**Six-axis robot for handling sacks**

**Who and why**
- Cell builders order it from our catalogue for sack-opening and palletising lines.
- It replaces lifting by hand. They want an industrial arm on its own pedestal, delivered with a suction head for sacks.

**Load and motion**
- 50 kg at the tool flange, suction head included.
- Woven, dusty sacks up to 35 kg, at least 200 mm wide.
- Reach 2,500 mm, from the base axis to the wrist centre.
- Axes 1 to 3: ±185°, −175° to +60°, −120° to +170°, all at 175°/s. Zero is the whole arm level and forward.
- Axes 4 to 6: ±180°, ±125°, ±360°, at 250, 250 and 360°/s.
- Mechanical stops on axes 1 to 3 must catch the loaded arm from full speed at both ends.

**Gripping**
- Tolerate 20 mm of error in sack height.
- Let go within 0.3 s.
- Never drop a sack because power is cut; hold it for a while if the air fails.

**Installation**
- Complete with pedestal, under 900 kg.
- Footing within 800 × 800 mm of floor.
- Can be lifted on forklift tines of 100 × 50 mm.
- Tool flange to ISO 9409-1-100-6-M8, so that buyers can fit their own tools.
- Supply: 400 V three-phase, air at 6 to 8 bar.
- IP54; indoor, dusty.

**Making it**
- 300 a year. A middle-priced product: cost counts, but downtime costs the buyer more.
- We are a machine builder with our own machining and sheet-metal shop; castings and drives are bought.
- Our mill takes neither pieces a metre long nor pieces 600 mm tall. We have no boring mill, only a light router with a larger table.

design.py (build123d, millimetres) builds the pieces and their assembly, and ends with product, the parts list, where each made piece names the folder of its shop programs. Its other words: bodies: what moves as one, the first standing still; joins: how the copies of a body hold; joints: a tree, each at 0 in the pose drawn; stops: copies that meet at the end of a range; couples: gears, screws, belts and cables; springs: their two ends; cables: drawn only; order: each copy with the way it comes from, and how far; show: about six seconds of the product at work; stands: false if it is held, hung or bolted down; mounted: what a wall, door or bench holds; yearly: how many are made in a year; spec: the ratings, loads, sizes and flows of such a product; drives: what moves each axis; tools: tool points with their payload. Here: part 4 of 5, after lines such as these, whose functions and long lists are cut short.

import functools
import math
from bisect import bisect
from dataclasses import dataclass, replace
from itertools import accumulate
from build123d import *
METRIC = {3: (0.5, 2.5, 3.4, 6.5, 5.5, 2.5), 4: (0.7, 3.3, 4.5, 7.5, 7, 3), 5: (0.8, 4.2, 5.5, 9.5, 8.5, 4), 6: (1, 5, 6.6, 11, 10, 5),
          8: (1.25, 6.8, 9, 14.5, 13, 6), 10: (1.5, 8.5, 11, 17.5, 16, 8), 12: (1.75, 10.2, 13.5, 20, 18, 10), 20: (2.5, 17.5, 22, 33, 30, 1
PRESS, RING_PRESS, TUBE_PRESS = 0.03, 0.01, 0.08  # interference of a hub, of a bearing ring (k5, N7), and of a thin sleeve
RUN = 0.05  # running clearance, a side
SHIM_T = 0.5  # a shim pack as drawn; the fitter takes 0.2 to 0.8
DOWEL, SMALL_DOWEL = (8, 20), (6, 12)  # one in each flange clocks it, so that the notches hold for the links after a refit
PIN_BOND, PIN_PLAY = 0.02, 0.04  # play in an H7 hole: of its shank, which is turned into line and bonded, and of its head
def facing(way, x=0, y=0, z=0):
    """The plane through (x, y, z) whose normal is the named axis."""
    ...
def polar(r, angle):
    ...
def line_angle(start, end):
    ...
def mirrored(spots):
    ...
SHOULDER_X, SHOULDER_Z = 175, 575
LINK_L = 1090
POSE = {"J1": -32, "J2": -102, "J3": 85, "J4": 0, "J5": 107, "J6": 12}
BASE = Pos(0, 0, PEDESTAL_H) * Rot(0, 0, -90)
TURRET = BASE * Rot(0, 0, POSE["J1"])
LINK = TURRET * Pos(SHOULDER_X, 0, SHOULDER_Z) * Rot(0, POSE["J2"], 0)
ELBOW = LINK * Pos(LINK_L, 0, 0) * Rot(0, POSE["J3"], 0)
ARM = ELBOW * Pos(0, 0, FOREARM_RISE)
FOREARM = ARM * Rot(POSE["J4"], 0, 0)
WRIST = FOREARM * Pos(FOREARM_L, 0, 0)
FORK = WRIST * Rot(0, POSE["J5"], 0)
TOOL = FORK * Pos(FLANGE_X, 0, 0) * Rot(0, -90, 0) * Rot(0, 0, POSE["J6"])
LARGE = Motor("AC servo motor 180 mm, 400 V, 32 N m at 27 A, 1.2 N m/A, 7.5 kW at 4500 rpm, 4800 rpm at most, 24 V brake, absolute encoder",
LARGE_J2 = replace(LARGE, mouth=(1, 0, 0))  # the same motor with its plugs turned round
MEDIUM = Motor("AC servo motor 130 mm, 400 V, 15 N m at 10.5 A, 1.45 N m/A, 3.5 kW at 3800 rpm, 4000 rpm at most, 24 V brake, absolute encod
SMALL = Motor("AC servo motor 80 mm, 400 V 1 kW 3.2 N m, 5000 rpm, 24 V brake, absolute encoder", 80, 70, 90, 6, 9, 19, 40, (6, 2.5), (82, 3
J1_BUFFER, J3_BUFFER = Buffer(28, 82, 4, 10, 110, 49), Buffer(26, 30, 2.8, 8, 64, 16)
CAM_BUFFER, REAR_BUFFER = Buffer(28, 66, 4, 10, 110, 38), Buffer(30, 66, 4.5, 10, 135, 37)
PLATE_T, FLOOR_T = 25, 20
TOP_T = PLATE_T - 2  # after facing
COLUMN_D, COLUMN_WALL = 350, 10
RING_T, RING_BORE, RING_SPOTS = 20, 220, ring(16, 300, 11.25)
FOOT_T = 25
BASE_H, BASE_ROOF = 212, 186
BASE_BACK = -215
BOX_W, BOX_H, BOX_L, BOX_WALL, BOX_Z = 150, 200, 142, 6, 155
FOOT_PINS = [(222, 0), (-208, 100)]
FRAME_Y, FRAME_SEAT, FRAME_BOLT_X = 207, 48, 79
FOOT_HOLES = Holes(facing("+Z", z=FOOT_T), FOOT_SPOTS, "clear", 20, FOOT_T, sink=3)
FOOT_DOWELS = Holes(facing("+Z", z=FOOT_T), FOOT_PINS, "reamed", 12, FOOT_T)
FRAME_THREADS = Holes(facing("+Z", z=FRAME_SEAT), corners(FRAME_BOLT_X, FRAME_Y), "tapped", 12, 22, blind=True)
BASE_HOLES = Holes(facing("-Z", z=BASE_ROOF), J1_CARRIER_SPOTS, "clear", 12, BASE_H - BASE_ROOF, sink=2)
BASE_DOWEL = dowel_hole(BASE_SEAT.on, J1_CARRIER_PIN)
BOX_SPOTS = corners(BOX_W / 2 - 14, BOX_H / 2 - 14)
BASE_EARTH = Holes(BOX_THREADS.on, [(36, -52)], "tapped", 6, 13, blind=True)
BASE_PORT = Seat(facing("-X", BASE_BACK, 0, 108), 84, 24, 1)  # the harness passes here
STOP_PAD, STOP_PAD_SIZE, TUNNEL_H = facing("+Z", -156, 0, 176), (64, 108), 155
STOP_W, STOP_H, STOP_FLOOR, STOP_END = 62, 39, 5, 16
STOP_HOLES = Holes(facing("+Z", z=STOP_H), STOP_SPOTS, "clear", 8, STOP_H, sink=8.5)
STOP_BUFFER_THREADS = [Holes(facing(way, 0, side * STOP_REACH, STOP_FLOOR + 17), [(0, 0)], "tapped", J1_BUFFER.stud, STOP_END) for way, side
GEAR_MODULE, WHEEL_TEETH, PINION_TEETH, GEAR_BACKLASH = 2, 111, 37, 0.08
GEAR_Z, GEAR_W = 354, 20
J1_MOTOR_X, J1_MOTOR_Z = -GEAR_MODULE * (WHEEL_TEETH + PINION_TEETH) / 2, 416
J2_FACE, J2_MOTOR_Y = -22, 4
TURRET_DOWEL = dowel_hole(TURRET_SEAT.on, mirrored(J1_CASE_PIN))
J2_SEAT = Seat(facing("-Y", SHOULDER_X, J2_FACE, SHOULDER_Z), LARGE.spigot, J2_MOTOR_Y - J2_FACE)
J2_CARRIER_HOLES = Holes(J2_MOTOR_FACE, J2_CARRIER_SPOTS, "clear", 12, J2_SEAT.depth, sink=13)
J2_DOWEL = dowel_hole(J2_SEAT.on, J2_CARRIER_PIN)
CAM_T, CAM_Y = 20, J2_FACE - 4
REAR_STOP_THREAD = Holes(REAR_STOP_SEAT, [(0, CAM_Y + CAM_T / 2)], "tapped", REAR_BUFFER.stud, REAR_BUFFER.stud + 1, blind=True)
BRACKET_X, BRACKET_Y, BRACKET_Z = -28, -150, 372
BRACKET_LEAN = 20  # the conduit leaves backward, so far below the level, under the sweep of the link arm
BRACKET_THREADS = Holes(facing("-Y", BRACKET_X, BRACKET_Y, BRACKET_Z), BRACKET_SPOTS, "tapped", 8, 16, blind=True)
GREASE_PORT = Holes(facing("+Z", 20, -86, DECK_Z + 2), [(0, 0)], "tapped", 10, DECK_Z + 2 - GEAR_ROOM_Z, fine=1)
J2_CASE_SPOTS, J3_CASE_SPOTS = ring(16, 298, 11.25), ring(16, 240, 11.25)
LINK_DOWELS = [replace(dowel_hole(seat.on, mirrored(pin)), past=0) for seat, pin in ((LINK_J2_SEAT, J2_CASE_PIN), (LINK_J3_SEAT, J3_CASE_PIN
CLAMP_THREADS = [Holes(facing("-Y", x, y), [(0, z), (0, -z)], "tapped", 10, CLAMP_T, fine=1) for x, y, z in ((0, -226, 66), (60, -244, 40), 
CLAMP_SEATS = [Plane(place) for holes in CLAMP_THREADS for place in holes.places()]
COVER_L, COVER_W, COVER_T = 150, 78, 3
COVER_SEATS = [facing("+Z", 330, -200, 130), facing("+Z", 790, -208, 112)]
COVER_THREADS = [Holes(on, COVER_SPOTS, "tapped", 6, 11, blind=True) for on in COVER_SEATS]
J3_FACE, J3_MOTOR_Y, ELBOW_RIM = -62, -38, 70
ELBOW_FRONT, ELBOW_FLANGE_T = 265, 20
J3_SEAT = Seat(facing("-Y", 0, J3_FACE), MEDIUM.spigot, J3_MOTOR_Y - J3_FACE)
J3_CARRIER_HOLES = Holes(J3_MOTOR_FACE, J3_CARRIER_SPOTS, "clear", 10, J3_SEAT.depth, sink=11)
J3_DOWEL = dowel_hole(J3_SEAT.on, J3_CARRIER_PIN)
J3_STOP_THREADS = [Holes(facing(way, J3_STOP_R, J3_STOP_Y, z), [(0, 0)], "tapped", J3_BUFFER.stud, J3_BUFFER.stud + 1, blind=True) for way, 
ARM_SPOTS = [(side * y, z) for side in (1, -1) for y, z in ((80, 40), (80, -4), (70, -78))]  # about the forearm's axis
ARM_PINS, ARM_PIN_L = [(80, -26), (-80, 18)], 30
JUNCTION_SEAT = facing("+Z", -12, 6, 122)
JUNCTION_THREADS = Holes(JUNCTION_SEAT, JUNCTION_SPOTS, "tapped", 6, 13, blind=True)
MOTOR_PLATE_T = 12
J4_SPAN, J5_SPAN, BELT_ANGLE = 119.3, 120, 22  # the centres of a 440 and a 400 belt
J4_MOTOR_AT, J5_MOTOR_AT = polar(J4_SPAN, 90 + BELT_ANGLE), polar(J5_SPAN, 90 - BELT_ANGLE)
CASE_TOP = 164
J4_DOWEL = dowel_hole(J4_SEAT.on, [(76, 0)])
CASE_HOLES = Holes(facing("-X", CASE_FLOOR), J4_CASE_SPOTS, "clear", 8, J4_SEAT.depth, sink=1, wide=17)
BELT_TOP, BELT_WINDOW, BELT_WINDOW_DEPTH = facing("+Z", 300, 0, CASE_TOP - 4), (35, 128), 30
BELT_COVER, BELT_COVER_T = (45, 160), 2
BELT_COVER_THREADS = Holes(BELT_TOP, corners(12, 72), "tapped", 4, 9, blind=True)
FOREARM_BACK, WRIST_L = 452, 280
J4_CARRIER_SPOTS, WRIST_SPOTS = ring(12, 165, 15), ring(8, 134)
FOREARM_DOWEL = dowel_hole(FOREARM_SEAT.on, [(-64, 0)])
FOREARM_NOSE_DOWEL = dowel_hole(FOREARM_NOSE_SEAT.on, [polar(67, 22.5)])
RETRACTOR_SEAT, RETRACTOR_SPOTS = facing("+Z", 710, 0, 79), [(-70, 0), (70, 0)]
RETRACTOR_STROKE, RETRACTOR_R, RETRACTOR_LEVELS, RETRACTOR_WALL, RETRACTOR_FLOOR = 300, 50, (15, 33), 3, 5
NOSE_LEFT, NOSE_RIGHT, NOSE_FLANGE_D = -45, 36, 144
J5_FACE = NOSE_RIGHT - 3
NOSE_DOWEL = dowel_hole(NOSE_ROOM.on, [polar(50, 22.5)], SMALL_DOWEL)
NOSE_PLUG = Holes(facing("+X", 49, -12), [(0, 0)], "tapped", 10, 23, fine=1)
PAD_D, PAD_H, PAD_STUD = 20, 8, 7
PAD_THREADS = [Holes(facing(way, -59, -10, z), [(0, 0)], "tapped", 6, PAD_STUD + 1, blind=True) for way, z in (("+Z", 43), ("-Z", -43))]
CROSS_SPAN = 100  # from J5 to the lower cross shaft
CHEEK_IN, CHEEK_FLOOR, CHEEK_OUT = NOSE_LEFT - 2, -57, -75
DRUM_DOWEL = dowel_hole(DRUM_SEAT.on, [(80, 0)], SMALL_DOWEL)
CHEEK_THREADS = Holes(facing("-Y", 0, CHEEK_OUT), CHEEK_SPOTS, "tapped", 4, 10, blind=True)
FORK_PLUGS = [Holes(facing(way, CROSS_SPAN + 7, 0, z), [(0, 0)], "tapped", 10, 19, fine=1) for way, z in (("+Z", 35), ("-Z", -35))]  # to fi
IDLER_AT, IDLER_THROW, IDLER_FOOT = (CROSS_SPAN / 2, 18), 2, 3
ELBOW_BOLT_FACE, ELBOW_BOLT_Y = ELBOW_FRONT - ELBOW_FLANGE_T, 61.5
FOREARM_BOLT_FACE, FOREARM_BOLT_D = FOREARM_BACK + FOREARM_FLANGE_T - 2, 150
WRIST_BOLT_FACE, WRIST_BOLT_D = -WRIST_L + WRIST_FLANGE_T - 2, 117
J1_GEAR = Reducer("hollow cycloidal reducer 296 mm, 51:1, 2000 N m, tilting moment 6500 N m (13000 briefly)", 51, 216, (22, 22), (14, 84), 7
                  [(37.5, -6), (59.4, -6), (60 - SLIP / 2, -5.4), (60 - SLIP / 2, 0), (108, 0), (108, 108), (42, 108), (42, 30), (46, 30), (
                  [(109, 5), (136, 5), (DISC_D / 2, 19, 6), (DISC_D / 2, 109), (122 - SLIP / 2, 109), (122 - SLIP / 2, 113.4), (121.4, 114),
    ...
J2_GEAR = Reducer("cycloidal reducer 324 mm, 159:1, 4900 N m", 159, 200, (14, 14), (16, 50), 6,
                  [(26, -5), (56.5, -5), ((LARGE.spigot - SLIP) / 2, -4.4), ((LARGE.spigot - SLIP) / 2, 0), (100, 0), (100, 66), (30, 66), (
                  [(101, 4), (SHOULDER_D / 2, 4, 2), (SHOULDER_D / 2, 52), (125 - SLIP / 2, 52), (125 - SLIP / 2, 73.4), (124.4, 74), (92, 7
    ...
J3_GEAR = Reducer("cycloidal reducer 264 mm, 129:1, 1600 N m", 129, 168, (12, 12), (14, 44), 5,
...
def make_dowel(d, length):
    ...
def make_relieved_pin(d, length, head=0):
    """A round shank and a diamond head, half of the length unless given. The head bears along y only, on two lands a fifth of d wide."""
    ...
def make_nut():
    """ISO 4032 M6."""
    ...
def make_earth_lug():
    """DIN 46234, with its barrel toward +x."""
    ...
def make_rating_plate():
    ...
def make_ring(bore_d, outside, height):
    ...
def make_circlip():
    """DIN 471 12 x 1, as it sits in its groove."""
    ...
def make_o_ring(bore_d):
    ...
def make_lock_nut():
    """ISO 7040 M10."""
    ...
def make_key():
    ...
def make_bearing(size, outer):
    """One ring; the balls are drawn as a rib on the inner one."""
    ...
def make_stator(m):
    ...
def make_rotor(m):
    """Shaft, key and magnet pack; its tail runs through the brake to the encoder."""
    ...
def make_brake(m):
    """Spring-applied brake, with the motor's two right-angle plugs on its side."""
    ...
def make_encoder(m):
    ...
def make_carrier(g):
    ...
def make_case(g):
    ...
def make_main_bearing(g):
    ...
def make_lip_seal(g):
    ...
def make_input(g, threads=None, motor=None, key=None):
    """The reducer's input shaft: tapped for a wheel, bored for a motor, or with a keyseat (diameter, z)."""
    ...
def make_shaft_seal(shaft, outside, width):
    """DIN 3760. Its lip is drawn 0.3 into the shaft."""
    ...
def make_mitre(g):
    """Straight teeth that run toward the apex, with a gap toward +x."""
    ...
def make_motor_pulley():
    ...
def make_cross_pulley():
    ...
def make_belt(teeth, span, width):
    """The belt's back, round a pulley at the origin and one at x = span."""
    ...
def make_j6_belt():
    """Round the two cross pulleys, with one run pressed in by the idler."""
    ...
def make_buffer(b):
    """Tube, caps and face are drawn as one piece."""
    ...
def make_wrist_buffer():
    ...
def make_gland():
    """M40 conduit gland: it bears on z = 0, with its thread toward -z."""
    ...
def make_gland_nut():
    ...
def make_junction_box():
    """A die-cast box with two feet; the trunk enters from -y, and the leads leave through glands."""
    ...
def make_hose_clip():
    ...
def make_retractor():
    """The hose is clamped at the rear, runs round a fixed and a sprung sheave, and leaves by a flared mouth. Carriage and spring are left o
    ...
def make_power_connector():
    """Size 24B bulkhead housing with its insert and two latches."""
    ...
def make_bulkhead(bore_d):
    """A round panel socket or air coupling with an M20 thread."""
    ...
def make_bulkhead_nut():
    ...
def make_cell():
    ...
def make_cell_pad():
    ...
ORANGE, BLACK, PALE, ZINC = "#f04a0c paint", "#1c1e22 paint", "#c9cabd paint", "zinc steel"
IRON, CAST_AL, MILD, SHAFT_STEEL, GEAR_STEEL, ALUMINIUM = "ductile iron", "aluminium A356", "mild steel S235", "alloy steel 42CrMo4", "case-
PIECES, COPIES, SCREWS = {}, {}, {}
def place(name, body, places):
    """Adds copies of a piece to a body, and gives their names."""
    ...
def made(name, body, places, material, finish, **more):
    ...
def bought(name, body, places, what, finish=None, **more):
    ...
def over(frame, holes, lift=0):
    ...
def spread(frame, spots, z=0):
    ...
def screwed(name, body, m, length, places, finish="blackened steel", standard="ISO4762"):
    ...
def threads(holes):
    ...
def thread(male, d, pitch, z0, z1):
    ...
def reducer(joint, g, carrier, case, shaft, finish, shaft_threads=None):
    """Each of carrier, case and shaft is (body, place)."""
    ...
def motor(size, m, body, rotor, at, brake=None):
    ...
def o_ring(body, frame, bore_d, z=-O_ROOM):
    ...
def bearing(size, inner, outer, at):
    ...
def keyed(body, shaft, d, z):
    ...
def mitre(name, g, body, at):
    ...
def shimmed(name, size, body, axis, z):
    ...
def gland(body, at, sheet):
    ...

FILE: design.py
def plugged(body, frame, holes, lift=0):
    return bought("Grease plug", body, over(frame, holes, lift), "screw plug DIN 906 M10 x 1", ZINC, material="steel", threads=thread(True, 10, 1, 0, -8))


def relieved(name, body, at, d, length):
    return bought(name, body, at, f"locating pin {d} x {length}, relieved (diamond), shank {d - PIN_BOND:g}, head {d - PIN_PLAY:g}", "steel", material="hardened steel")


def dowelled(body, frame, holes, name="Joint dowel", dowel=DOWEL):
    """The pin's relieved sides face the joint's axis."""
    return relieved(name, body, over(frame, holes, -dowel[1] / 2)[0] * Rot(0, 0, line_angle((0, 0), *holes.spots)), *dowel)


def buffered(name, b, body, frame, seats, finish=ORANGE):
    return bought(name, body, [over(frame, holes)[0] for holes in seats], b.name, finish, material="steel", threads=thread(True, b.stud, METRIC[b.stud][0], 0, -b.stud))


def case_plugs(g, body, frame):
    return [name for holes in g.port_holes for name in plugged(body, frame, holes, -1)]


def on(frame, way, x=0, y=0, z=0):
    return frame * facing(way, x, y, z).location


def lugged(places):
    return bought("Earth lug", "frame", places, "ring terminal DIN 46234, M6, 6 mm2", "chrome", material="copper")


def earth_stud(inside, wall, *angles):
    """A screw through a wall whose inner face is at z = 0, with a lug at each angle."""
    lugs = [inside * Pos(0, 0, NUT_H + k * EARTH_LUG_T) * Rot(0, 0, angle) for k, angle in enumerate(angles)]
    washer, top = WASHERS[6][2], NUT_H + len(lugs) * EARTH_LUG_T
    washers = bought("Earth washer", "frame", [inside * Pos(0, 0, z) for z in (-wall - washer, top)], "ISO7089 M6")
    nuts = bought("Earth nut", "frame", [inside * Pos(0, 0, z) for z in (0, top + washer)], "ISO4032 M6")
    screw = screwed("Earth stud", "frame", 6, 25, [on(inside, "-Z", z=-wall - washer)], ZINC)
    return {"axis": inside, "lugs": lugs, "outside": [washers[0], *screw], "inside": [nuts[0], *lugged(lugs), washers[1], nuts[1]]}


def along(line, across):
    """Planes across a line of (point, heading) that face back along it and don't twist."""
    planes = []
    for point, heading in line:
        heading = Vector(heading).normalized()
        across = (across - heading * across.dot(heading)).normalized()
        planes.append(Plane(point, x_dir=across, z_dir=-heading))
    return planes


WORLD = Location()

# Pedestal
TOP = BASE * Pos(0, 0, -TOP_T)
floor_plate = made("Floor plate", "frame", WORLD, MILD, PALE)
column = made("Column", "frame", Pos(0, 0, FLOOR_T), MILD, PALE)
ribs = made("Rib", "frame", [on(Rot(0, 0, angle), "-Y", COLUMN_D / 2, PLATE_T / 2, FLOOR_T) for angle in range(0, 360, 90)], MILD, PALE)
head_ring = made("Head ring", "frame", TOP * Pos(0, 0, -RING_T), MILD, PALE)
top_plate = made("Top plate", "frame", TOP, MILD, PALE)
top_screws = screwed("Top plate screw", "frame", 12, 30, over(TOP, TOP_HOLES))

# Base, with the connector box behind it
BOX = BASE * Pos(BASE_BACK - GASKET_ROOM, 0, BOX_Z)
BACK = on(BOX, "-X", -BOX_L - GASKET_ROOM)
BACK_FACE = BACK * Pos(0, 0, CONNECTOR_PLATE_T)
SIDE = on(BOX, "-Y", -BOX_L / 2, BOX_W / 2 + GASKET_ROOM + PANEL_T)
SIDE_FACE = SIDE * Pos(0, 0, PANEL_T)
LOOP = along(J1_LOOP, Vector(polar(1, POSE["J1"])))
PORT = BASE * LOOP[-1].offset(BASE_BACK + BASE_PORT.lead - LOOP[-1].origin.X).location
BOARD_PLACE = SIDE * Pos(*BOARD_AT, STANDOFF_L)
base = made("Base", "frame", BASE, IRON, BLACK)
foot_screws = screwed("Foot screw", "frame", 20, 45, over(BASE, FOOT_HOLES))
round_pin, relieved_pin = over(BASE, FOOT_DOWELS, -40)
foot_dowels = [*bought("Foot dowel", "frame", round_pin, "ISO2338 12x40"), *relieved("Relieved pin", "frame", relieved_pin * Rot(0, 0, line_angle(*FOOT_PINS)), 12, 40)]
fork_frames = made("Fork frame", "frame", spread(BASE, [(0, FRAME_Y), (0, -FRAME_Y)], FRAME_SEAT), MILD, "#a9bac4 paint")
frame_washers = bought("Fork frame washer", "frame", over(BASE, FRAME_THREADS, FRAME_T), "ISO7089 M12")
frame_screws = screwed("Fork frame screw", "frame", 12, 30, over(BASE, FRAME_THREADS, FRAME_T + WASHERS[12][2]), ZINC)
STOP = BASE * STOP_PAD.location
SLIDE = STOP * Pos(0, 0, STOP_FLOOR)
stop_housing = made("Stop housing", "frame", STOP, "steel C45", "blackened steel")
stop_screws = screwed("Stop screw", "frame", 8, 45, over(STOP, STOP_HOLES))
stop_slide = made("Stop slide", "J1 stop", SLIDE, SHAFT_STEEL, "blackened steel")
j1_buffers = buffered("J1 buffer", J1_BUFFER, "frame", STOP, STOP_BUFFER_THREADS, BLACK)
box = made("Connector box", "frame", BOX, "aluminium 6063-T6", BLACK)
box_gaskets = made("Box gasket", "frame", [on(BOX, "+X"), on(BOX, "-X", -BOX_L)], "rubber NBR", "black rubber")
grommet = made("Port grommet", "frame", PORT, "rubber NBR", "black rubber")
connector_plate = made("Connector plate", "frame", BACK, MILD, BLACK)
box_screws = screwed("Box screw", "frame", 8, 160, spread(BACK_FACE, BOX_SPOTS))
power_connector = bought("Power connector", "frame", BACK_FACE * Pos(*POWER_AT), "heavy-duty connector size 24B, modular, keyed, 500 V, 70 A contacts for J1 and J2 and 40 A for the rest, with two latches", "grey paint", material="aluminium", grams=420)
connector_screws = screwed("Connector screw", "frame", 4, 8, over(BACK, POWER_THREADS, 4), ZINC)
data_socket = bought("Data socket", "frame", BACK_FACE * Pos(*DATA_AT), "keyed round panel socket, 32 pins, 24 V 3 A", "chrome", material="brass", grams=70, threads=thread(True, BULKHEAD_D, 1.5, 0, -16))
air_inlet = bought("Air inlet", "frame", BACK_FACE * Pos(*AIR_AT), "bulkhead air coupling, 10 bar", "brass", material="brass", grams=80, threads=thread(True, BULKHEAD_D, 1.5, 0, -16))
bulkhead_nuts = bought("Bulkhead nut", "frame", spread(BACK, [DATA_AT, AIR_AT], -4), "lock nut M20 x 1.5", "brass", material="brass", threads=thread(False, BULKHEAD_D, 1.5, 0, 4))

main_earth = earth_stud(on(BACK, "-Z", *EARTH_AT), CONNECTOR_PLATE_T, 200, 130, 270, 60)
box_earth = earth_stud(on(BOX * BOX_EARTH.on.location, "-Z", z=-BOX_WALL), BOX_WALL, 180)
panel_earth = earth_stud(over(SIDE, PANEL_EARTH)[0], PANEL_T, 90)
BASE_LUG = over(BASE, BASE_EARTH)[0] * Rot(0, 0, 90)
base_earth = lugged([BASE_LUG]), place("Earth washer", "frame", over(BASE, BASE_EARTH, EARTH_LUG_T)), screwed("Earth screw", "frame", 6, 12, over(BASE, BASE_EARTH, EARTH_LUG_T + WASHERS[6][2]), ZINC)
rating_plate = bought("Rating plate", "frame", on(BOX, "-Y", RATING_PLATE_AT[0], -BOX_W / 2, RATING_PLATE_AT[1]), "self-adhesive aluminium plate 44 x 56", "aluminium", material="aluminium")
panel_gasket = made("Panel gasket", "frame", BOX * PANEL_THREADS.on.location, "rubber NBR", "black rubber")
side_panel = made("Side panel", "frame", SIDE, MILD, BLACK)
panel_screws = screwed("Panel screw", "frame", 4, 10, over(BOX, PANEL_THREADS, GASKET_ROOM + PANEL_T))
standoffs = bought("Standoff", "frame", spread(SIDE, STANDOFF_HOLES.spots), f"STANDOFF M3x{STANDOFF_L}")
board = made("Backup board", "frame", BOARD_PLACE, "FR4", "green")
board_screws = screwed("Board screw", "frame", 3, 6, spread(BOARD_PLACE, BOARD_SPOTS, BOARD_T), ZINC)
CELLS = [on(SIDE_FACE, "+Y", CELLS_AT[0] + way * CELL_D / 2, CELLS_AT[1] - CELL_L / 2, CELL_D / 2) for way in (-1, 1)]
cells = bought("Encoder cell", "frame", CELLS, "lithium primary cell ER26500, 3.6 V 8.5 Ah, with lead and keyed plug", "#1668b8 plastic", material="steel", grams=55)
strap = made("Cell strap", "frame", SIDE_FACE * Pos(*CELLS_AT), "stainless steel 304", "stainless steel")
cell_pad = bought("Cell pad", "frame", SIDE_FACE * Pos(*CELLS_AT, STRAP_RISE - CELL_PAD[2]), "self-adhesive EPDM foam tape 20 x 3, 48 long", "black rubber", material="foam")
strap_screws = screwed("Strap screw", "frame", 3, 4, over(SIDE, STRAP_THREADS, STRAP_T), ZINC, "ISO7380")

# J1 and the turret
J1_FIXED, J1_TURNING = BASE * Pos(0, 0, BASE_H), TURRET * Pos(0, 0, BASE_H)
J1_MOTOR = on(TURRET, "-Z", J1_MOTOR_X, 0, J1_MOTOR_Z) * Rot(0, 0, 180)
WHEEL_PLACE = TURRET * Pos(0, 0, GEAR_Z)
j1_gear = reducer("J1", J1_GEAR, ("frame", J1_FIXED), ("turret", J1_TURNING), ("J1 input", J1_TURNING), ORANGE, WHEEL_THREADS)
j1_ring, j1_motor_ring = o_ring("turret", J1_TURNING, *J1_GEAR.case_ring), o_ring("turret", J1_MOTOR, LARGE.o_ring)
j1_plugs = case_plugs(J1_GEAR, "turret", J1_TURNING)
j1_dowels = dowelled("frame", BASE, BASE_DOWEL), dowelled("turret", TURRET, TURRET_DOWEL)
j1_carrier_screws = screwed("J1 carrier screw", "frame", 12, 45, over(BASE, BASE_HOLES))
j1_case_screws = screwed("J1 case screw", "turret", 12, 55, over(J1_TURNING, J1_GEAR.case_holes), ORANGE)
turret = made("Turret", "turret", TURRET, IRON, ORANGE)
sleeve = made("Cable sleeve", "turret", TURRET, "structural steel S355", "blackened steel")
liner = made("Sleeve liner", "turret", TURRET, "acetal (POM)", "black plastic")
comb = made("Cable comb", "turret", TURRET * Pos(0, 0, COMB_Z), "rubber NBR", "black rubber")
sleeve_seal = bought("Sleeve seal", "frame", J1_FIXED * Pos(0, 0, -6), "shaft seal 60 x 75 x 8, NBR", "black rubber", material="rubber NBR", grams=25)
# The spur pair runs at 17 m/s, in oil, so it is the reducer maker's own set, with ground teeth
GROUND = f"module {GEAR_MODULE}, case-hardened, teeth ground to ISO 1328 grade 5"
wheel = bought("J1 wheel", "J1 input", WHEEL_PLACE * Rot(0, 0, 180), f"centre gear of the J1 reducer, {WHEEL_TEETH} teeth, {GROUND}", "steel", material=GEAR_STEEL)
wheel_screws = screwed("Wheel screw", "J1 input", 8, 25, over(WHEEL_PLACE, WHEEL_HOLES))
j1_motor = motor("Large motor", LARGE, "turret", "J1 rotor", J1_MOTOR, "J1 brake")
PINION_PLACE = WHEEL_PLACE * Pos(J1_MOTOR_X, 0) * Rot(0, 0, 180)
pinion = bought("J1 pinion", "J1 rotor", PINION_PLACE, f"input gear of the J1 reducer, {PINION_TEETH} teeth, {GROUND}", "steel", material=GEAR_STEEL, threads=threads(PINION_THREAD))
pinion_screw = bought("Pinion set screw", "J1 rotor", on(PINION_PLACE, "-X", -LARGE.shaft / 2 - 10, 0, PINION_SCREW_AT), "ISO4026 M8x10", "blackened steel")
j1_motor_screws = screwed("Large motor screw", "turret", 12, 30, over(J1_MOTOR, LARGE.holes))
turret_plug = plugged("turret", TURRET, GREASE_PORT, -2)
rear_buffer = buffered("J2 rear buffer", REAR_BUFFER, "turret", TURRET, [REAR_STOP_THREAD])
BRACKET = TURRET * BRACKET_THREADS.on.offset(TRAY_T).location * Rot(0, 0, 90 + BRACKET_LEAN)
TURRET_GLAND = on(BRACKET, "+Y", 0, BRACKET_RISE, BRACKET_HOLE)
bracket = made("Conduit bracket", "turret", BRACKET, MILD, BLACK)
tray = made("Conduit tray", "turret", TURRET * Pos(BRACKET_X, BRACKET_Y, BRACKET_Z - TRAY_DROP), MILD, BLACK)
bracket_screws = screwed("Bracket screw", "turret", 8, 20, over(TURRET, BRACKET_THREADS, TRAY_T + BRACKET_T))
turret_gland = gland("turret", TURRET_GLAND, BRACKET_T)

# J2 and the link arm
J2_FIXED, J2_TURNING = TURRET * J2_SEAT.on.location, on(LINK, "-Y", 0, J2_FACE)
J2_MOTOR = on(TURRET, "-Y", SHOULDER_X, J2_MOTOR_Y, SHOULDER_Z) * Rot(0, 0, 180)
CAM = on(LINK, "+Y", 0, CAM_Y)
UNDER_CAM = [spot in CAM_HOLES.spots for spot in J2_CASE_SPOTS]
j2_gear = reducer("J2", J2_GEAR, ("turret", J2_FIXED), ("link", J2_TURNING), ("J2 rotor", J2_FIXED * Rot(0, 0, 180)), ORANGE)
j2_ring, j2_motor_ring = o_ring("turret", J2_FIXED, *J2_GEAR.carrier_ring), o_ring("turret", J2_MOTOR, LARGE.o_ring)
j2_plugs = case_plugs(J2_GEAR, "link", J2_TURNING)
j2_dowels = dowelled("turret", TURRET, J2_DOWEL), dowelled("link", LINK, LINK_DOWELS[0])
j2_carrier_screws = screwed("J2 carrier screw", "turret", 12, 35, over(TURRET, J2_CARRIER_HOLES))
j2_case_screws = screwed("J2 case screw", "link", 12, 65, [spot for spot, under in zip(over(J2_TURNING, J2_GEAR.case_holes), UNDER_CAM) if not under], ORANGE)
cam = made("Stop cam", "link", CAM, SHAFT_STEEL, ORANGE)
cam_buffer = buffered("J2 buffer", CAM_BUFFER, "link", CAM, [CAM_THREAD])
cam_screws = screwed("Cam screw", "link", 12, 75, over(CAM, CAM_HOLES), ORANGE)
j2_motor = motor("Large motor", LARGE, "turret", "J2 rotor", J2_MOTOR, "J2 brake")
j2_motor_screws = screwed("Large motor screw", "turret", 12, 30, over(J2_MOTOR, LARGE.holes))
link_arm = made("Link arm", "link", LINK, IRON, ORANGE)
link_plugs = [name for holes in CLAMP_THREADS for name in plugged("link", LINK, holes, -5)]
COVERS = [LINK * seat.location for seat in COVER_SEATS]
link_covers = made("Link cover", "link", COVERS, MILD, ORANGE)
cover_screws = screwed("Link cover screw", "link", 6, 12, [spot for holes in COVER_THREADS for spot in over(LINK, holes, COVER_T)])
link_glands = [gland("link", cover * Pos(0, 0, COVER_T), COVER_T) for cover in COVERS]

# J3 and the elbow
J3_FIXED, J3_TURNING = ELBOW * J3_SEAT.on.location, on(LINK, "-Y", LINK_L, J3_FACE)
J3_MOTOR = on(ELBOW, "-Y", 0, J3_MOTOR_Y)
JUNCTION_PLACE = ELBOW * JUNCTION_SEAT.location
j3_gear = reducer("J3", J3_GEAR, ("elbow", J3_FIXED), ("link", J3_TURNING), ("J3 rotor", J3_FIXED), ORANGE)
j3_ring, j3_motor_ring = o_ring("elbow", J3_FIXED, *J3_GEAR.carrier_ring), o_ring("elbow", J3_MOTOR, MEDIUM.o_ring)
j3_plugs = case_plugs(J3_GEAR, "link", J3_TURNING)
j3_dowels = dowelled("link", LINK, LINK_DOWELS[1]), dowelled("elbow", ELBOW, J3_DOWEL)
j3_carrier_screws = screwed("J3 carrier screw", "elbow", 10, 30, over(ELBOW, J3_CARRIER_HOLES))
j3_case_screws = screwed("J3 case screw", "link", 10, 55, over(J3_TURNING, J3_GEAR.case_holes), ORANGE)
elbow_housing = made("Elbow housing", "elbow", ELBOW, IRON, ORANGE)
j3_motor = motor("J3 motor", MEDIUM, "elbow", "J3 rotor", J3_MOTOR)
j3_motor_screws = screwed("J3 motor screw", "elbow", 8, 25, over(J3_MOTOR, MEDIUM.holes))
j3_buffers = buffered("J3 buffer", J3_BUFFER, "elbow", ELBOW, J3_STOP_THREADS)
junction_box = bought("Junction box", "elbow", JUNCTION_PLACE, "die-cast junction box 100 x 54 x 76 with glands and terminals, 500 V 32 A", BLACK, material="aluminium", grams=650)
junction_screws = screwed("Junction screw", "elbow", 6, 14, over(ELBOW, JUNCTION_THREADS, 4))

# The wrist's three motors, their belts, and J4
PLATE = on(ARM, "+X", ELBOW_FRONT)
J4_MOTOR, J5_MOTOR, J6_MOTOR = PLATE * Pos(*J4_MOTOR_AT), PLATE * Pos(*J5_MOTOR_AT), PLATE * Rot(0, 0, 180)
J4_FIXED, J4_TURNING = on(ARM, "-X", FOREARM_BACK), on(FOREARM, "-X", FOREARM_BACK)
J4_PULLEY_PLACE = on(ARM, "+X", J4_PULLEY_X)
motor_plate = made("Motor plate", "elbow", PLATE, MILD, ORANGE)
belt_case = made("Belt case", "elbow", ARM, CAST_AL, ORANGE)
belt_cover = made("Belt cover", "elbow", ARM * BELT_TOP.location, "aluminium 5052-H32", ORANGE)
belt_cover_screws = screwed("Belt cover screw", "elbow", 4, 10, over(ARM, BELT_COVER_THREADS, BELT_COVER_T), ORANGE, "ISO7380")
arm_screws = screwed("Arm screw", "elbow", 10, 55, spread(on(ARM, "-X", ELBOW_BOLT_FACE), mirrored(ARM_SPOTS)), ORANGE)
round_pin, relieved_pin = spread(PLATE, ARM_PINS, (MOTOR_PLATE_T + ARM_PIN_L) / 2)
arm_dowels = [*bought("Arm dowel", "elbow", round_pin * Rot(180, 0, 0), f"ISO2338 8x{ARM_PIN_L}"),
              *relieved("Relieved arm pin", "elbow", relieved_pin * Rot(0, 0, line_angle(*ARM_PINS)) * Rot(180, 0, 0), 8, ARM_PIN_L)]
wrist_motors = [motor("Wrist motor", SMALL, "elbow", rotor, at) for rotor, at in (("J4 rotor", J4_MOTOR), ("J5 rotor", J5_MOTOR), ("J6 shaft", J6_MOTOR))]
wrist_motor_screws = screwed("Wrist motor screw", "elbow", 6, 20, [spot for at in (J4_MOTOR, J5_MOTOR, J6_MOTOR) for spot in over(at, SMALL.holes)])
nut_frames = made("Nut frame", "elbow", spread(PLATE, [J4_MOTOR_AT, J5_MOTOR_AT], MOTOR_PLATE_T - NUT_SUNK), "structural steel S355", ZINC)
MOTOR_PULLEY = f"timing pulley HTD 5M, {MOTOR_TEETH} teeth, bore 19 with keyway"
HUBS = {"J4 rotor": on(J4_MOTOR, "-Z", z=J4_PULLEY_X + PULLEY_W - ELBOW_FRONT), "J5 rotor": J5_MOTOR * Pos(0, 0, J5_PULLEY_X - ELBOW_FRONT), "J6 shaft": J6_MOTOR * Pos(0, 0, COUPLING_X - ELBOW_FRONT)}
j4_motor_pulley = bought("Motor pulley", "J4 rotor", HUBS["J4 rotor"], MOTOR_PULLEY, "aluminium", material="aluminium", threads=threads(MOTOR_PULLEY_THREAD))
j5_motor_pulley = place("Motor pulley", "J5 rotor", HUBS["J5 rotor"])
set_screws = {body: bought("Set screw", body, on(hub, "-X", -SMALL.shaft / 2 - SET_SCREW_L, 0, SET_SCREW_AT), f"ISO4026 M4x{SET_SCREW_L}", "blackened steel") for body, hub in HUBS.items()}
RUBBER = {"material": "rubber CR"}
j4_belt = bought("J4 belt", "elbow", J4_PULLEY_PLACE * Pos(0, 0, 1) * Rot(0, 0, 90 + BELT_ANGLE), "timing belt HTD 440-5M-15", "black rubber", **RUBBER)
j5_belt = bought("J5 belt", "elbow", on(ARM, "+X", J5_PULLEY_X + 1) * Rot(0, 0, 90 - BELT_ANGLE), "timing belt HTD 400-5M-15", "black rubber", **RUBBER)
j4_gear = reducer("J4", J4_GEAR, ("forearm", J4_TURNING), ("elbow", J4_FIXED), ("J4 input", J4_FIXED), ORANGE, J4_PULLEY_THREADS)
PIECES["J4 carrier"]["finish"] = ORANGE
j4_plugs = case_plugs(J4_GEAR, "elbow", J4_FIXED)
j4_dowels = dowelled("elbow", ARM, J4_DOWEL), dowelled("forearm", FOREARM, FOREARM_DOWEL)
j4_case_washers = bought("J4 case washer", "elbow", over(ARM, CASE_HOLES), "hardened washer ISO 7089 M8, 300 HV", "steel", material="hardened steel")
j4_case_screws = screwed("J4 case screw", "elbow", 8, 30, over(ARM, CASE_HOLES, WASHERS[8][2]))
j4_pulley = made("J4 pulley", "J4 input", J4_PULLEY_PLACE, "aluminium 7075-T6", "aluminium")
j4_pulley_screws = screwed("J4 pulley screw", "J4 input", 5, 40, over(J4_PULLEY_PLACE, J4_PULLEY_HOLES))
j5_pulley = made("J5 pulley", "J5 shaft", on(FOREARM, "+X", J5_PULLEY_X), SHAFT_STEEL, "steel")
bearing_ring = made("Bearing ring", "elbow", PLATE, "steel C45", "steel")
pulley_bearings = [bearing("6805", "J5 shaft", "J4 input", J4_PULLEY_PLACE * Pos(0, 0, J4_PULLEY_BELL)), bearing("6807", "J5 shaft", "elbow", on(ARM, "+X", J5_PULLEY_X + J5_PULLEY_TAIL))]
coupling = made("J6 coupling", "J6 shaft", HUBS["J6 shaft"], SHAFT_STEEL, "steel", threads=threads(COUPLING_THREAD))

# Forearm
forearm = made("Forearm", "forearm", FOREARM, IRON, ORANGE)
forearm_screws = screwed("Forearm screw", "forearm", 8, 30, spread(on(FOREARM, "+X", FOREARM_BOLT_FACE), J4_CARRIER_SPOTS), ORANGE)
j5_tube = made("J5 tube", "J5 shaft", on(FOREARM, "+X", J5_TUBE_X), "structural steel S355", "steel")
j6_tube = made("J6 tube", "J6 shaft", on(FOREARM, "+X", J6_TUBE_X), "structural steel S355", "steel")
CLIP, RETRACTOR_PLACE = ARM * Pos(ELBOW_FRONT + MOTOR_PLATE_T / 2, 0, CASE_TOP), FOREARM * RETRACTOR_SEAT.location
clip = bought("Hose clip", "elbow", CLIP, "hose clamp for 15 mm, hinged, rubber-lined, drawn shut by its screw", BLACK, material="aluminium")
retractor = bought("Hose retractor", "forearm", RETRACTOR_PLACE, f"dress pack retractor for 15 mm hose, spring return, {2 * RETRACTOR_STROKE} mm pay-out at 20 to 50 N", "black plastic", material="PA6-GF30", grams=1500)
clip_screws = screwed("Clip screw", "elbow", 6, 12, [CLIP * Pos(0, 0, 5)]) + screwed("Clip screw", "forearm", 6, 12, spread(RETRACTOR_PLACE, RETRACTOR_SPOTS, RETRACTOR_FLOOR))

# Wrist housing. In each mitre pair a tooth faces a gap. Lip seals close the two grease rooms on every shaft, and flange sealant round the cartridge and the trunnions.
REARWARD = on(WRIST, "-X")
UPPER_CROSS, LOWER_CROSS = on(WRIST, "-Y"), on(FORK, "-Y", CROSS_SPAN)
J5_FIXED, J5_TURNING = on(WRIST, "+Y", 0, J5_FACE), on(FORK, "+Y", 0, J5_FACE)
wrist_housing = made("Wrist housing", "forearm", WRIST, IRON, ORANGE)
wrist_screws = screwed("Wrist screw", "forearm", 10, 30, spread(on(WRIST, "+X", WRIST_BOLT_FACE), WRIST_SPOTS), ORANGE)
wrist_dowel = dowelled("forearm", FOREARM, FOREARM_NOSE_DOWEL)
nose_plug = plugged("forearm", WRIST, NOSE_PLUG)
wrist_buffers = bought("Wrist buffer", "forearm", [over(WRIST, holes)[0] for holes in PAD_THREADS], "stop buffer 20 x 8, polyurethane, with M6 stud", "grey plastic", material="steel", grams=8,
                       threads=thread(True, 6, 1, 0, -PAD_STUD))
cartridge = made("Bearing cartridge", "forearm", REARWARD, ALUMINIUM, "aluminium")
cartridge_shim = made("Cartridge shim", "forearm", REARWARD * Pos(0, 0, WRIST_L), "stainless steel 304", "stainless steel")
cartridge_screws = screwed("Cartridge screw", "forearm", 5, 16, over(REARWARD, CARTRIDGE_HOLES))
j5_shaft = made("J5 pinion shaft", "J5 shaft", REARWARD, SHAFT_STEEL, "steel")
cartridge_bearings = [bearing("6805", "J5 shaft", "forearm", REARWARD * Pos(0, 0, z)) for z in (J5_MITRE.back, J5_SHAFT_COLLAR - 7)]
cartridge_seal = bought("Cartridge seal", "forearm", on(REARWARD, "-Z", z=J5_MITRE.back + 8 + SEAL_W), "shaft seal 25 x 33 x 6, FKM", "black rubber", material="rubber FKM", grams=5)
j5_key, j5_pinion = keyed("J5 shaft", REARWARD, 25, J5_KEY_AT), mitre("J5 mitre gear", J5_MITRE, "J5 shaft", REARWARD)
needles = bought("Needle bearing", "J5 shaft", [REARWARD * Pos(0, 0, z) for z in (J5_SHAFT_NOSE, J5_SHAFT_END - NEEDLE_L)], "drawn cup needle bearing HK1214-2RS, 12 x 16 x 14, sealed on both sides", "chrome", material="steel", grams=8)
thrust_washers = bought("Thrust washer", "J5 shaft", [REARWARD * Pos(0, 0, z) for z in (J6_MITRE.back + SHIM_T, J5_SHAFT_END)], "thrust washer 12 x 21 x 1, bronze and PTFE", "bronze", material="bronze")
j6_shims = [shimmed("J6 shim", J6_SHIM, "J6 shaft", REARWARD, z) for z in (J6_MITRE.back, J6_SHAFT_COLLAR - SHIM_T)]
j6_shaft = made("J6 pinion shaft", "J6 shaft", REARWARD, GEAR_STEEL, "steel")
j6_key, j6_pinion = keyed("J6 shaft", REARWARD, 12, J6_KEY_AT), mitre("J6 mitre gear", J6_MITRE, "J6 shaft", REARWARD)
j5_gear = reducer("J5", J5_GEAR, ("forearm", J5_FIXED), ("fork", J5_TURNING), ("J5 input", J5_FIXED), ORANGE)
j5_ring, cap_ring = o_ring("forearm", J5_FIXED, *J5_GEAR.carrier_ring), o_ring("fork", J5_TURNING, *J5_GEAR.case_ring)
j5_wheel = mitre("J5 mitre gear", J5_MITRE, "J5 input", on(WRIST, "+Y"))
j5_wheel_shim = shimmed("J5 shim", J5_SHIM, "J5 input", on(WRIST, "+Y"), J5_MITRE.back)
j5_wheel_key = keyed("J5 input", J5_FIXED, *J5_INPUT_KEY)
j5_carrier_screws = screwed("J5 carrier screw", "forearm", 8, 60, over(J5_FIXED, J5_GEAR.carrier_holes))
j5_dowels = dowelled("forearm", WRIST, NOSE_DOWEL, "J5 dowel", SMALL_DOWEL), dowelled("fork", FORK, DRUM_DOWEL, "J5 dowel", SMALL_DOWEL)

def cross_shaft(body, holder, axis, turned):
    """A trunnion with its shaft, bearings, mitre gear and pulley."""
    seat, shaft = axis * Pos(0, 0, -NOSE_LEFT), axis * Rot(0, 0, turned)
    return {"trunnion": made("Trunnion", holder, seat, SHAFT_STEEL, "steel"), "screws": screwed("Trunnion screw", holder, 4, 16, over(seat, TRUNNION_HOLES)),
            "bearings": [bearing("6001", body, holder, seat * Pos(0, 0, z)) for z in (-TRUNNION_IN, TRUNNION_OUT - 8)],
            "seal": bought("Trunnion seal", holder, on(seat, "-Z", z=9 + SEAL_W - TRUNNION_IN), "shaft seal 12 x 24 x 6, FKM", "black rubber", material="rubber FKM", grams=4),
            "shaft": made("Cross shaft", body, shaft, SHAFT_STEEL, "steel"), "keys": keyed(body, shaft, 12, J6_KEY_AT) + keyed(body, shaft, 12, CROSS_KEY_AT),
            "gear": mitre("J6 mitre gear", J6_MITRE, body, shaft), "shim": shimmed("J6 shim", J6_SHIM, body, shaft, J6_MITRE.back), "axis": axis, "turned": shaft,
            "pulley": bought("Cross pulley", body, shaft * Pos(0, 0, CROSS_PULLEY_AT), f"timing pulley HTD 5M, {CROSS_TEETH} teeth, bore 12 with keyway", "steel", material="steel C45"),
            "circlip": bought("Circlip", body, shaft * Pos(0, 0, CIRCLIP_AT + RUN), "circlip DIN 471 12 x 1", "blackened steel", material="spring steel", flexible=True)}


upper_cross = cross_shaft("J6 upper shaft", "forearm", UPPER_CROSS, 180 / J6_MITRE.teeth)
lower_cross = cross_shaft("J6 lower shaft", "fork", LOWER_CROSS, 180 / J6_MITRE.teeth)
cheek_bearing = bearing("6811", "forearm", "fork", UPPER_CROSS * Pos(0, 0, TRUNNION_OUT - NOSE_LEFT - 10.5))

# Swing fork and J6
CAP_PLACE, CHEEK_PLACE = on(FORK, "+Y", 0, CAP_FACE), FORK * CHEEK_THREADS.on.location
J6_FIXED = on(FORK, "-X", J6_FACE)
swing_fork = made("Swing fork", "fork", FORK, CAST_AL, ORANGE)
cap = made("Drum cap", "fork", CAP_PLACE, ALUMINIUM, ORANGE)
cap_screws = screwed("Drum screw", "fork", 6, 35, over(CAP_PLACE, CAP_HOLES), ORANGE)
cap_plug = plugged("fork", CAP_PLACE, CAP_PLUG)
fork_plugs = [plugged("fork", FORK, holes)[0] for holes in FORK_PLUGS]
j6_belt = bought("J6 belt", "fork", on(FORK, "-Y", 0, -CROSS_PULLEY_AT - 2), "timing belt HTD 360-5M-12", "black rubber", **RUBBER)
IDLER = on(FORK, "-Y", IDLER_AT[0], CHEEK_FLOOR, IDLER_AT[1])
idler_pin = made("Idler pin", "fork", IDLER, SHAFT_STEEL, "steel")
idler = bearing("63001", "fork", "J6 idler", IDLER * Pos(0, 0, IDLER_FOOT))
idler_screw = screwed("Idler screw", "fork", 5, 25, over(IDLER, IDLER_HOLE), standard="ISO7380")
gasket = made("Cheek gasket", "fork", CHEEK_PLACE, "rubber NBR", "black rubber")
cheek_cover = made("Cheek cover", "fork", CHEEK_PLACE * Pos(0, 0, GASKET_ROOM), "aluminium 5052-H32", ORANGE)
cheek_screws = screwed("Cheek screw", "fork", 4, 10, over(FORK, CHEEK_THREADS, GASKET_ROOM + CHEEK_COVER_T), ORANGE, "ISO7380")
j6_gear = reducer("J6", J6_GEAR, ("flange", TOOL * Pos(0, 0, FLANGE_T)), ("fork", J6_FIXED), ("J6 input", J6_FIXED), ORANGE)
PIECES["J6 carrier"]["finish"] = ORANGE
j6_ring = o_ring("fork", J6_FIXED, *J6_GEAR.case_ring)
j6_wheel = mitre("J6 mitre gear", J6_MITRE, "J6 input", on(FORK, "+X", CROSS_SPAN))
j6_wheel_shim = shimmed("J6 shim", J6_SHIM, "J6 input", on(FORK, "+X", CROSS_SPAN), J6_MITRE.back)
j6_wheel_key = keyed("J6 input", J6_FIXED, *J6_INPUT_KEY)
j6_case_screws = screwed("J6 case screw", "fork", 5, 25, over(J6_FIXED, J6_GEAR.case_holes))
flange = made("Tool flange", "flange", TOOL, SHAFT_STEEL, "blackened steel")  # paint would make the rim too large for tools that centre on it
flange_screws = screwed("Flange screw", "flange", 6, 14, over(TOOL, FLANGE_HOLES))
flange_dowel = relieved("Flange dowel", "flange", spread(TOOL, mirrored(FLANGE_PIN), FLANGE_PIN_Z)[0] * Rot(0, 0, -line_angle((0, 0), *FLANGE_PIN)), FLANGE_DOWEL.size, FLANGE_PIN_L)

# Suction head; the faces along the vacuum's way are closed with flange sealant
DECK = TOOL * Pos(0, 0, LOWER_Z + LOWER_T)
CUP_PLACE = TOOL * Pos(0, 0, CUP_Z)
LIP_Z = CUP_Z - CUP_H - LIP_T
upper_plate = made("Upper plate", "flange", TOOL, ALUMINIUM, "aluminium")
tool_screws = screwed("Tool screw", "flange", 8, 22, spread(on(TOOL, "-Z", z=-UPPER_T), TOOL_SPOTS), ZINC)
tool_dowel = dowelled("flange", TOOL, TOOL_DOWEL, "Tool dowel")
bushes = made("Guide bush", "flange", spread(TOOL, ROD_SPOTS, -BUSH_L), "phosphor bronze", "bronze")
springs = made("Spring", "flange", spread(DECK, ROD_SPOTS), "stainless steel 304", "stainless steel")
rods = made("Guide rod", "head", spread(DECK, ROD_SPOTS), "stainless steel 303", "stainless steel", threads=thread(True, 10, 1.5, ROD_TOP + 2.5, ROD_TOP + ROD_THREAD))
rod_washers = bought("Rod washer", "head", spread(DECK, ROD_SPOTS, ROD_TOP), "large washer ISO 7093 M10", ZINC, material="steel")
rod_nuts = bought("Rod nut", "head", spread(DECK, ROD_SPOTS, ROD_TOP + ROD_WASHER[2]), "ISO7040 M10")
lower_plate = made("Lower plate", "head", TOOL * Pos(0, 0, LOWER_Z), ALUMINIUM, PALE)
neck_flange = made("Neck flange", "head", TOOL * Pos(0, 0, LOWER_Z - NECK_T), MILD, PALE)
neck = made("Neck", "head", CUP_PLACE * Pos(0, 0, NECK_T), MILD, PALE)
neck_foot = made("Neck foot", "head", CUP_PLACE, MILD, PALE)
rod_screws = screwed("Rod screw", "head", 10, 30, spread(on(TOOL, "-Z", z=LOWER_Z - NECK_T), ROD_SPOTS), ZINC)
cup = made("Suction cup", "head", CUP_PLACE, ALUMINIUM, "aluminium")
cup_screws = screwed("Cup screw", "head", 8, 20, spread(on(CUP_PLACE, "-Z", z=-CUP_ROOF), CUP_SPOTS), ZINC)
screen = made("Screen", "head", CUP_PLACE * Pos(0, 0, SCREEN_STEP - CUP_H - SCREEN_T), "stainless steel 304", "stainless steel")
dust_filter = bought("Dust filter", "head", CUP_PLACE * Pos(0, 0, SCREEN_STEP - CUP_H - SCREEN_T - FILTER_T), f"filter disc {SCREEN_D} x {FILTER_T}, sintered wire mesh, 100 micron, with four holes", "stainless steel", material="stainless steel 304", grams=45)
screen_screws = screwed("Screen screw", "head", 4, 8, over(CUP_PLACE, SCREEN_THREADS, SCREEN_T + FILTER_T), "stainless steel", "ISO7380")
lip = made("Lip", "head", TOOL * Pos(0, 0, LIP_Z), "foam", "black rubber")
ejector = bought("Ejector", "head", DECK * Pos(*EJECTOR_AT), "vacuum ejector with two three-stage cartridges, 6 bar, 720 l/min, -75 kPa, with non-return valve, silencers and foot seal", "#b9bcc4 plastic", material="aluminium", grams=480)
valve = bought("Solenoid valve", "head", DECK * Pos(*VALVE_AT), "solenoid valve 2/2, normally open, 24 V 3 W, 10 bar, on an inlet block with a branch and a strain-relieved swivel for the hose", "black plastic", material="aluminium", grams=160)
blow_valve = bought("Blow-off valve", "head", DECK * Pos(*BLOW_VALVE_AT), "solenoid valve 2/2, normally closed, 24 V 3 W, 10 bar, 200 l/min", "black plastic", material="aluminium", grams=150)
switch = bought("Vacuum switch", "head", DECK * Pos(*SWITCH_AT), "vacuum switch, 24 V 1 W", "black plastic", material="PBT-GF30", grams=60)
unit_screws = screwed("Unit screw", "head", 5, 14, over(TOOL * Pos(0, 0, LOWER_Z), LOWER_THREADS, 5), ZINC)
fittings = bought("Elbow fitting", "head", [CUP_PLACE * Pos(*CUP_TAP_AT), CUP_PLACE * Pos(*BLOW_TAP_AT) * Rot(0, 0, -90)], "push-in elbow M10 x 1 for 6 mm tube", "black plastic", material="brass", grams=16, threads=thread(True, 10, 1, 0, -8))
sack = bought("Sack", "head", TOOL * Pos(0, 14, LIP_Z - SACK_TOP) * Rot(0, 0, 90), "filled woven sack, 5 kg", "#bfaea6 plastic", material="PP", grams=5000, prop=True)


def at(name, piece):
    return [spot * piece for _, spot in COPIES[name]]


def screws(name):
    make, m, length = SCREWS[name]
    return at(name, make(m, length))


if __name__ == "__main__":
    assembly = Compound(children=[
        *at("Floor plate", make_floor_plate()),  # Floor plate
        *at("Column", make_column()),  # Column
        *at("Rib", make_rib()),  # Rib
        *at("Head ring", make_head_ring()),  # Head ring
        *at("Top plate", make_top_plate()),  # Top plate
        *screws("Top plate screw"),  # Top plate screw
        *at("Base", make_base()),  # Base
        *screws("Foot screw"),  # Foot screw
        *at("Foot dowel", make_dowel(12, 40)),  # Foot dowel
        *at("Relieved pin", make_relieved_pin(12, 40, FOOT_T)),  # Relieved pin
        *at("Fork frame", make_fork_frame()),  # Fork frame
        *at("Fork frame washer", make_ring(*WASHERS[12])),  # Fork frame washer
        *screws("Fork frame screw"),  # Fork frame screw
        *at("Stop slide", make_stop_slide()),  # Stop slide
        *at("Stop housing", make_stop_housing()),  # Stop housing
        *screws("Stop screw"),  # Stop screw
        *at("J1 buffer", make_buffer(J1_BUFFER)),  # J1 buffer
        *at("Joint dowel", make_relieved_pin(*DOWEL)),  # Joint dowel
        *at("Connector box", make_connector_box()),  # Connector box
        *at("Box gasket", make_box_gasket()),  # Box gasket
        *at("Port grommet", make_port_grommet()),  # Port grommet
        *at("Connector plate", make_connector_plate()),  # Connector plate
        *screws("Box screw"),  # Box screw
        *at("Power connector", make_power_connector()),  # Power connector
        *screws("Connector screw"),  # Connector screw
        *at("Data socket", make_bulkhead(17)),  # Data socket
        *at("Air inlet", make_bulkhead(8)),  # Air inlet
        *at("Bulkhead nut", make_bulkhead_nut()),  # Bulkhead nut
        *at("Earth washer", make_ring(*WASHERS[6])),  # Earth washer
        *screws("Earth screw"),  # Earth screw
        *screws("Earth stud"),  # Earth stud
        *at("Earth lug", make_earth_lug()),  # Earth lug
        *at("Rating plate", make_rating_plate()),  # Rating plate
        *at("Earth nut", make_nut()),  # Earth nut
        *at("Panel gasket", make_panel_gasket()),  # Panel gasket
        *at("Side panel", make_side_panel()),  # Side panel
        *screws("Panel screw"),  # Panel screw
        *at("Standoff", make_ring(3, 4.2, STANDOFF_L)),  # Standoff
        *at("Backup board", make_backup_board()),  # Backup board
        *screws("Board screw"),  # Board screw
        *at("Encoder cell", make_cell()),  # Encoder cell
        *at("Cell strap", make_cell_strap()),  # Cell strap
        *at("Cell pad", make_cell_pad()),  # Cell pad
        *screws("Strap screw"),  # Strap screw
        *at("J1 carrier", make_carrier(J1_GEAR)),  # J1 carrier
        *at("J1 case", make_case(J1_GEAR)),  # J1 case
        *at("J1 input shaft", make_input(J1_GEAR, threads=WHEEL_THREADS)),  # J1 input shaft
        *at("J1 main bearing", make_main_bearing(J1_GEAR)),  # J1 main bearing
        *at("J1 lip seal", make_lip_seal(J1_GEAR)),  # J1 lip seal
        *at("O-ring 246", make_o_ring(246)),  # O-ring 246
        *at("O-ring 116", make_o_ring(116)),  # O-ring 116
        *screws("J1 carrier screw"),  # J1 carrier screw
        *screws("J1 case screw"),  # J1 case screw
        *at("Turret", make_turret()),  # Turret
        *at("Cable sleeve", make_cable_sleeve()),  # Cable sleeve
        *at("Sleeve liner", make_sleeve_liner()),  # Sleeve liner
        *at("Cable comb", make_cable_comb()),  # Cable comb
        *at("Sleeve seal", make_shaft_seal(SLEEVE_D, 75, 8)),  # Sleeve seal
        *at("J1 wheel", make_j1_wheel()),  # J1 wheel
        *screws("Wheel screw"),  # Wheel screw
        *at("Large motor stator", make_stator(LARGE)),  # Large motor stator
        *at("Large motor rotor", make_rotor(LARGE)),  # Large motor rotor
        *at("J1 brake", make_brake(LARGE)),  # J1 brake
        *at("Large motor encoder", make_encoder(LARGE)),  # Large motor encoder
        *at("J1 pinion", make_j1_pinion()),  # J1 pinion
        *at("Pinion set screw", make_set_screw(8, 10)),  # Pinion set screw
        *screws("Large motor screw"),  # Large motor screw
        *at("Grease plug", make_plug()),  # Grease plug
        *at("J2 buffer", make_buffer(CAM_BUFFER)),  # J2 buffer
        *at("J2 rear buffer", make_buffer(REAR_BUFFER)),  # J2 rear buffer
        *at("J3 buffer", make_buffer(J3_BUFFER)),  # J3 buffer
        *at("Conduit tray", make_conduit_tray()),  # Conduit tray
        *at("Conduit bracket", make_conduit_bracket()),  # Conduit bracket
        *screws("Bracket screw"),  # Bracket screw
        *at("Conduit gland", make_gland()),  # Conduit gland
        *at("Gland nut", make_gland_nut()),  # Gland nut

        *at("J2 carrier", make_carrier(J2_GEAR)),  # J2 carrier
        *at("J2 case", make_case(J2_GEAR)),  # J2 case
        *at("J2 input shaft", make_input(J2_GEAR, motor=LARGE)),  # J2 input shaft
        *at("J2 main bearing", make_main_bearing(J2_GEAR)),  # J2 main bearing
        *at("J2 lip seal", make_lip_seal(J2_GEAR)),  # J2 lip seal
        *screws("J2 carrier screw"),  # J2 carrier screw
        *screws("J2 case screw"),  # J2 case screw
        *at("Stop cam", make_stop_cam()),  # Stop cam
        *screws("Cam screw"),  # Cam screw
        *at("J2 brake", make_brake(LARGE_J2)),  # J2 brake
        *at("Link arm", make_link_arm()),  # Link arm
        *at("Link cover", make_link_cover()),  # Link cover
        *screws("Link cover screw"),  # Link cover screw
        *at("J3 carrier", make_carrier(J3_GEAR)),  # J3 carrier
        *at("J3 case", make_case(J3_GEAR)),  # J3 case
        *at("J3 input shaft", make_input(J3_GEAR, motor=MEDIUM)),  # J3 input shaft
        *at("J3 main bearing", make_main_bearing(J3_GEAR)),  # J3 main bearing
        *at("J3 lip seal", make_lip_seal(J3_GEAR)),  # J3 lip seal
        *screws("J3 carrier screw"),  # J3 carrier screw
        *screws("J3 case screw"),  # J3 case screw
        *at("Elbow housing", make_elbow_housing()),  # Elbow housing
        *at("J3 motor stator", make_stator(MEDIUM)),  # J3 motor stator
        *at("J3 motor rotor", make_rotor(MEDIUM)),  # J3 motor rotor
        *at("J3 motor brake", make_brake(MEDIUM)),  # J3 motor brake
        *at("J3 motor encoder", make_encoder(MEDIUM)),  # J3 motor encoder
        *screws("J3 motor screw"),  # J3 motor screw
        *at("Junction box", make_junction_box()),  # Junction box
        *screws("Junction screw"),  # Junction screw
        *at("Motor plate", make_motor_plate()),  # Motor plate
        *at("Belt case", make_belt_case()),  # Belt case
        *at("Belt cover", make_belt_cover()),  # Belt cover
        *screws("Belt cover screw"),  # Belt cover screw
        *screws("Arm screw"),  # Arm screw
        *at("Arm dowel", make_dowel(8, ARM_PIN_L)),  # Arm dowel
        *at("Relieved arm pin", make_relieved_pin(8, ARM_PIN_L, (ARM_PIN_L + MOTOR_PLATE_T) / 2)),  # Relieved arm pin
        *at("Wrist motor stator", make_stator(SMALL)),  # Wrist motor stator
        *at("Wrist motor rotor", make_rotor(SMALL)),  # Wrist motor rotor
        *at("Wrist motor brake", make_brake(SMALL)),  # Wrist motor brake
        *at("Wrist motor encoder", make_encoder(SMALL)),  # Wrist motor encoder
        *screws("Wrist motor screw"),  # Wrist motor screw
        *at("Nut frame", make_nut_frame()),  # Nut frame
        *at("Motor pulley", make_motor_pulley()),  # Motor pulley
        *at("Set screw", make_set_screw(4, SET_SCREW_L)),  # Set screw
        *at("J4 belt", make_belt((J4_TEETH, MOTOR_TEETH), J4_SPAN, 15)),  # J4 belt
        *at("J5 belt", make_belt((MOTOR_TEETH, MOTOR_TEETH), J5_SPAN, 15)),  # J5 belt
        *at("J4 carrier", make_carrier(J4_GEAR)),  # J4 carrier
        *at("J4 case", make_case(J4_GEAR)),  # J4 case
        *at("J4 input shaft", make_input(J4_GEAR, threads=J4_PULLEY_THREADS)),  # J4 input shaft
        *at("J4 main bearing", make_main_bearing(J4_GEAR)),  # J4 main bearing
        *at("J4 lip seal", make_lip_seal(J4_GEAR)),  # J4 lip seal
        *at("J4 case washer", make_ring(*WASHERS[8])),  # J4 case washer
        *screws("J4 case screw"),  # J4 case screw
        *at("J4 pulley", make_j4_pulley()),  # J4 pulley
        *screws("J4 pulley screw"),  # J4 pulley screw
        *at("J5 pulley", make_j5_pulley()),  # J5 pulley
        *at("Bearing ring", make_bearing_ring()),  # Bearing ring
        *at("Bearing 6805 inner ring", make_bearing("6805", outer=False)),  # Bearing 6805 inner ring
        *at("Bearing 6805 outer ring", make_bearing("6805", outer=True)),  # Bearing 6805 outer ring
        *at("Bearing 6807 inner ring", make_bearing("6807", outer=False)),  # Bearing 6807 inner ring
        *at("Bearing 6807 outer ring", make_bearing("6807", outer=True)),  # Bearing 6807 outer ring
        *at("J6 coupling", make_j6_coupling()),  # J6 coupling
        *at("Forearm", make_forearm()),  # Forearm
        *screws("Forearm screw"),  # Forearm screw
        *at("J5 tube", make_j5_tube()),  # J5 tube
        *at("J6 tube", make_j6_tube()),  # J6 tube
        *at("Hose clip", make_hose_clip()),  # Hose clip
        *at("Hose retractor", make_retractor()),  # Hose retractor
        *screws("Clip screw"),  # Clip screw
        *at("Wrist housing", make_wrist_housing()),  # Wrist housing
        *screws("Wrist screw"),  # Wrist screw
        *at("Wrist buffer", make_wrist_buffer()),  # Wrist buffer
        *at("Bearing cartridge", make_bearing_cartridge()),  # Bearing cartridge
        *at("Cartridge shim", make_cartridge_shim()),  # Cartridge shim
        *screws("Cartridge screw"),  # Cartridge screw
        *at("Cartridge seal", make_shaft_seal(25, 33, SEAL_W)),  # Cartridge seal
        *at("J5 pinion shaft", make_j5_pinion_shaft()),  # J5 pinion shaft
        *at("Key", make_key()),  # Key
        *at("J5 mitre gear", make_mitre(J5_MITRE)),  # J5 mitre gear
        *at("Needle bearing", make_ring(12 + RUN, 16 + PRESS, NEEDLE_L)),  # Needle bearing
        *at("Thrust washer", make_ring(*THRUST_WASHER)),  # Thrust washer
        *at("J5 shim", make_ring(*J5_SHIM)),  # J5 shim
        *at("J6 shim", make_ring(*J6_SHIM)),  # J6 shim
        *at("J6 pinion shaft", make_j6_pinion_shaft()),  # J6 pinion shaft
        *at("J6 mitre gear", make_mitre(J6_MITRE)),  # J6 mitre gear
        *at("J5 carrier", make_carrier(J5_GEAR)),  # J5 carrier
        *at("J5 case", make_case(J5_GEAR)),  # J5 case
        *at("J5 input shaft", make_input(J5_GEAR, key=J5_INPUT_KEY)),  # J5 input shaft
        *at("J5 main bearing", make_main_bearing(J5_GEAR)),  # J5 main bearing
        *at("J5 lip seal", make_lip_seal(J5_GEAR)),  # J5 lip seal
        *at("O-ring 66", make_o_ring(66)),  # O-ring 66
        *at("O-ring 142", make_o_ring(142)),  # O-ring 142
        *screws("J5 carrier screw"),  # J5 carrier screw
        *at("J5 dowel", make_relieved_pin(*SMALL_DOWEL)),  # J5 dowel
        *at("Trunnion", make_trunnion()),  # Trunnion
        *screws("Trunnion screw"),  # Trunnion screw
        *at("Trunnion seal", make_shaft_seal(12, 24, SEAL_W)),  # Trunnion seal
        *at("Bearing 6001 inner ring", make_bearing("6001", outer=False)),  # Bearing 6001 inner ring
        *at("Bearing 6001 outer ring", make_bearing("6001", outer=True)),  # Bearing 6001 outer ring
        *at("Cross shaft", make_cross_shaft()),  # Cross shaft
        *at("Cross pulley", make_cross_pulley()),  # Cross pulley
        *at("Circlip", make_circlip()),  # Circlip
        *at("Bearing 6811 inner ring", make_bearing("6811", outer=False)),  # Bearing 6811 inner ring
        *at("Bearing 6811 outer ring", make_bearing("6811", outer=True)),  # Bearing 6811 outer ring
        *at("Swing fork", make_swing_fork()),  # Swing fork
        *at("Drum cap", make_drum_cap()),  # Drum cap
        *screws("Drum screw"),  # Drum screw
        *at("J6 belt", make_j6_belt()),  # J6 belt
        *at("Idler pin", make_idler_pin()),  # Idler pin
        *at("Bearing 63001 inner ring", make_bearing("63001", outer=False)),  # Bearing 63001 inner ring
        *at("Bearing 63001 outer ring", make_bearing("63001", outer=True)),  # Bearing 63001 outer ring
        *screws("Idler screw"),  # Idler screw
        *at("Cheek gasket", make_cheek_gasket()),  # Cheek gasket
        *at("Cheek cover", make_cheek_cover()),  # Cheek cover
        *screws("Cheek screw"),  # Cheek screw
        *at("J6 carrier", make_carrier(J6_GEAR)),  # J6 carrier
        *at("J6 case", make_case(J6_GEAR)),  # J6 case
        *at("J6 input shaft", make_input(J6_GEAR, key=J6_INPUT_KEY)),  # J6 input shaft
        *at("J6 main bearing", make_main_bearing(J6_GEAR)),  # J6 main bearing
        *at("J6 lip seal", make_lip_seal(J6_GEAR)),  # J6 lip seal
        *screws("J6 case screw"),  # J6 case screw
        *at("Tool flange", make_tool_flange()),  # Tool flange
        *screws("Flange screw"),  # Flange screw
        *at("Flange dowel", make_relieved_pin(FLANGE_DOWEL.size, FLANGE_PIN_L)),  # Flange dowel
        *at("Upper plate", make_upper_plate()),  # Upper plate
        *screws("Tool screw"),  # Tool screw
        *at("Tool dowel", make_relieved_pin(*DOWEL)),  # Tool dowel
        *at("Guide bush", make_guide_bush()),  # Guide bush
        *at("Spring", make_spring()),  # Spring
        *at("Guide rod", make_guide_rod()),  # Guide rod
        *at("Rod washer", make_ring(*ROD_WASHER)),  # Rod washer
        *at("Rod nut", make_lock_nut()),  # Rod nut
        *at("Lower plate", make_lower_plate()),  # Lower plate
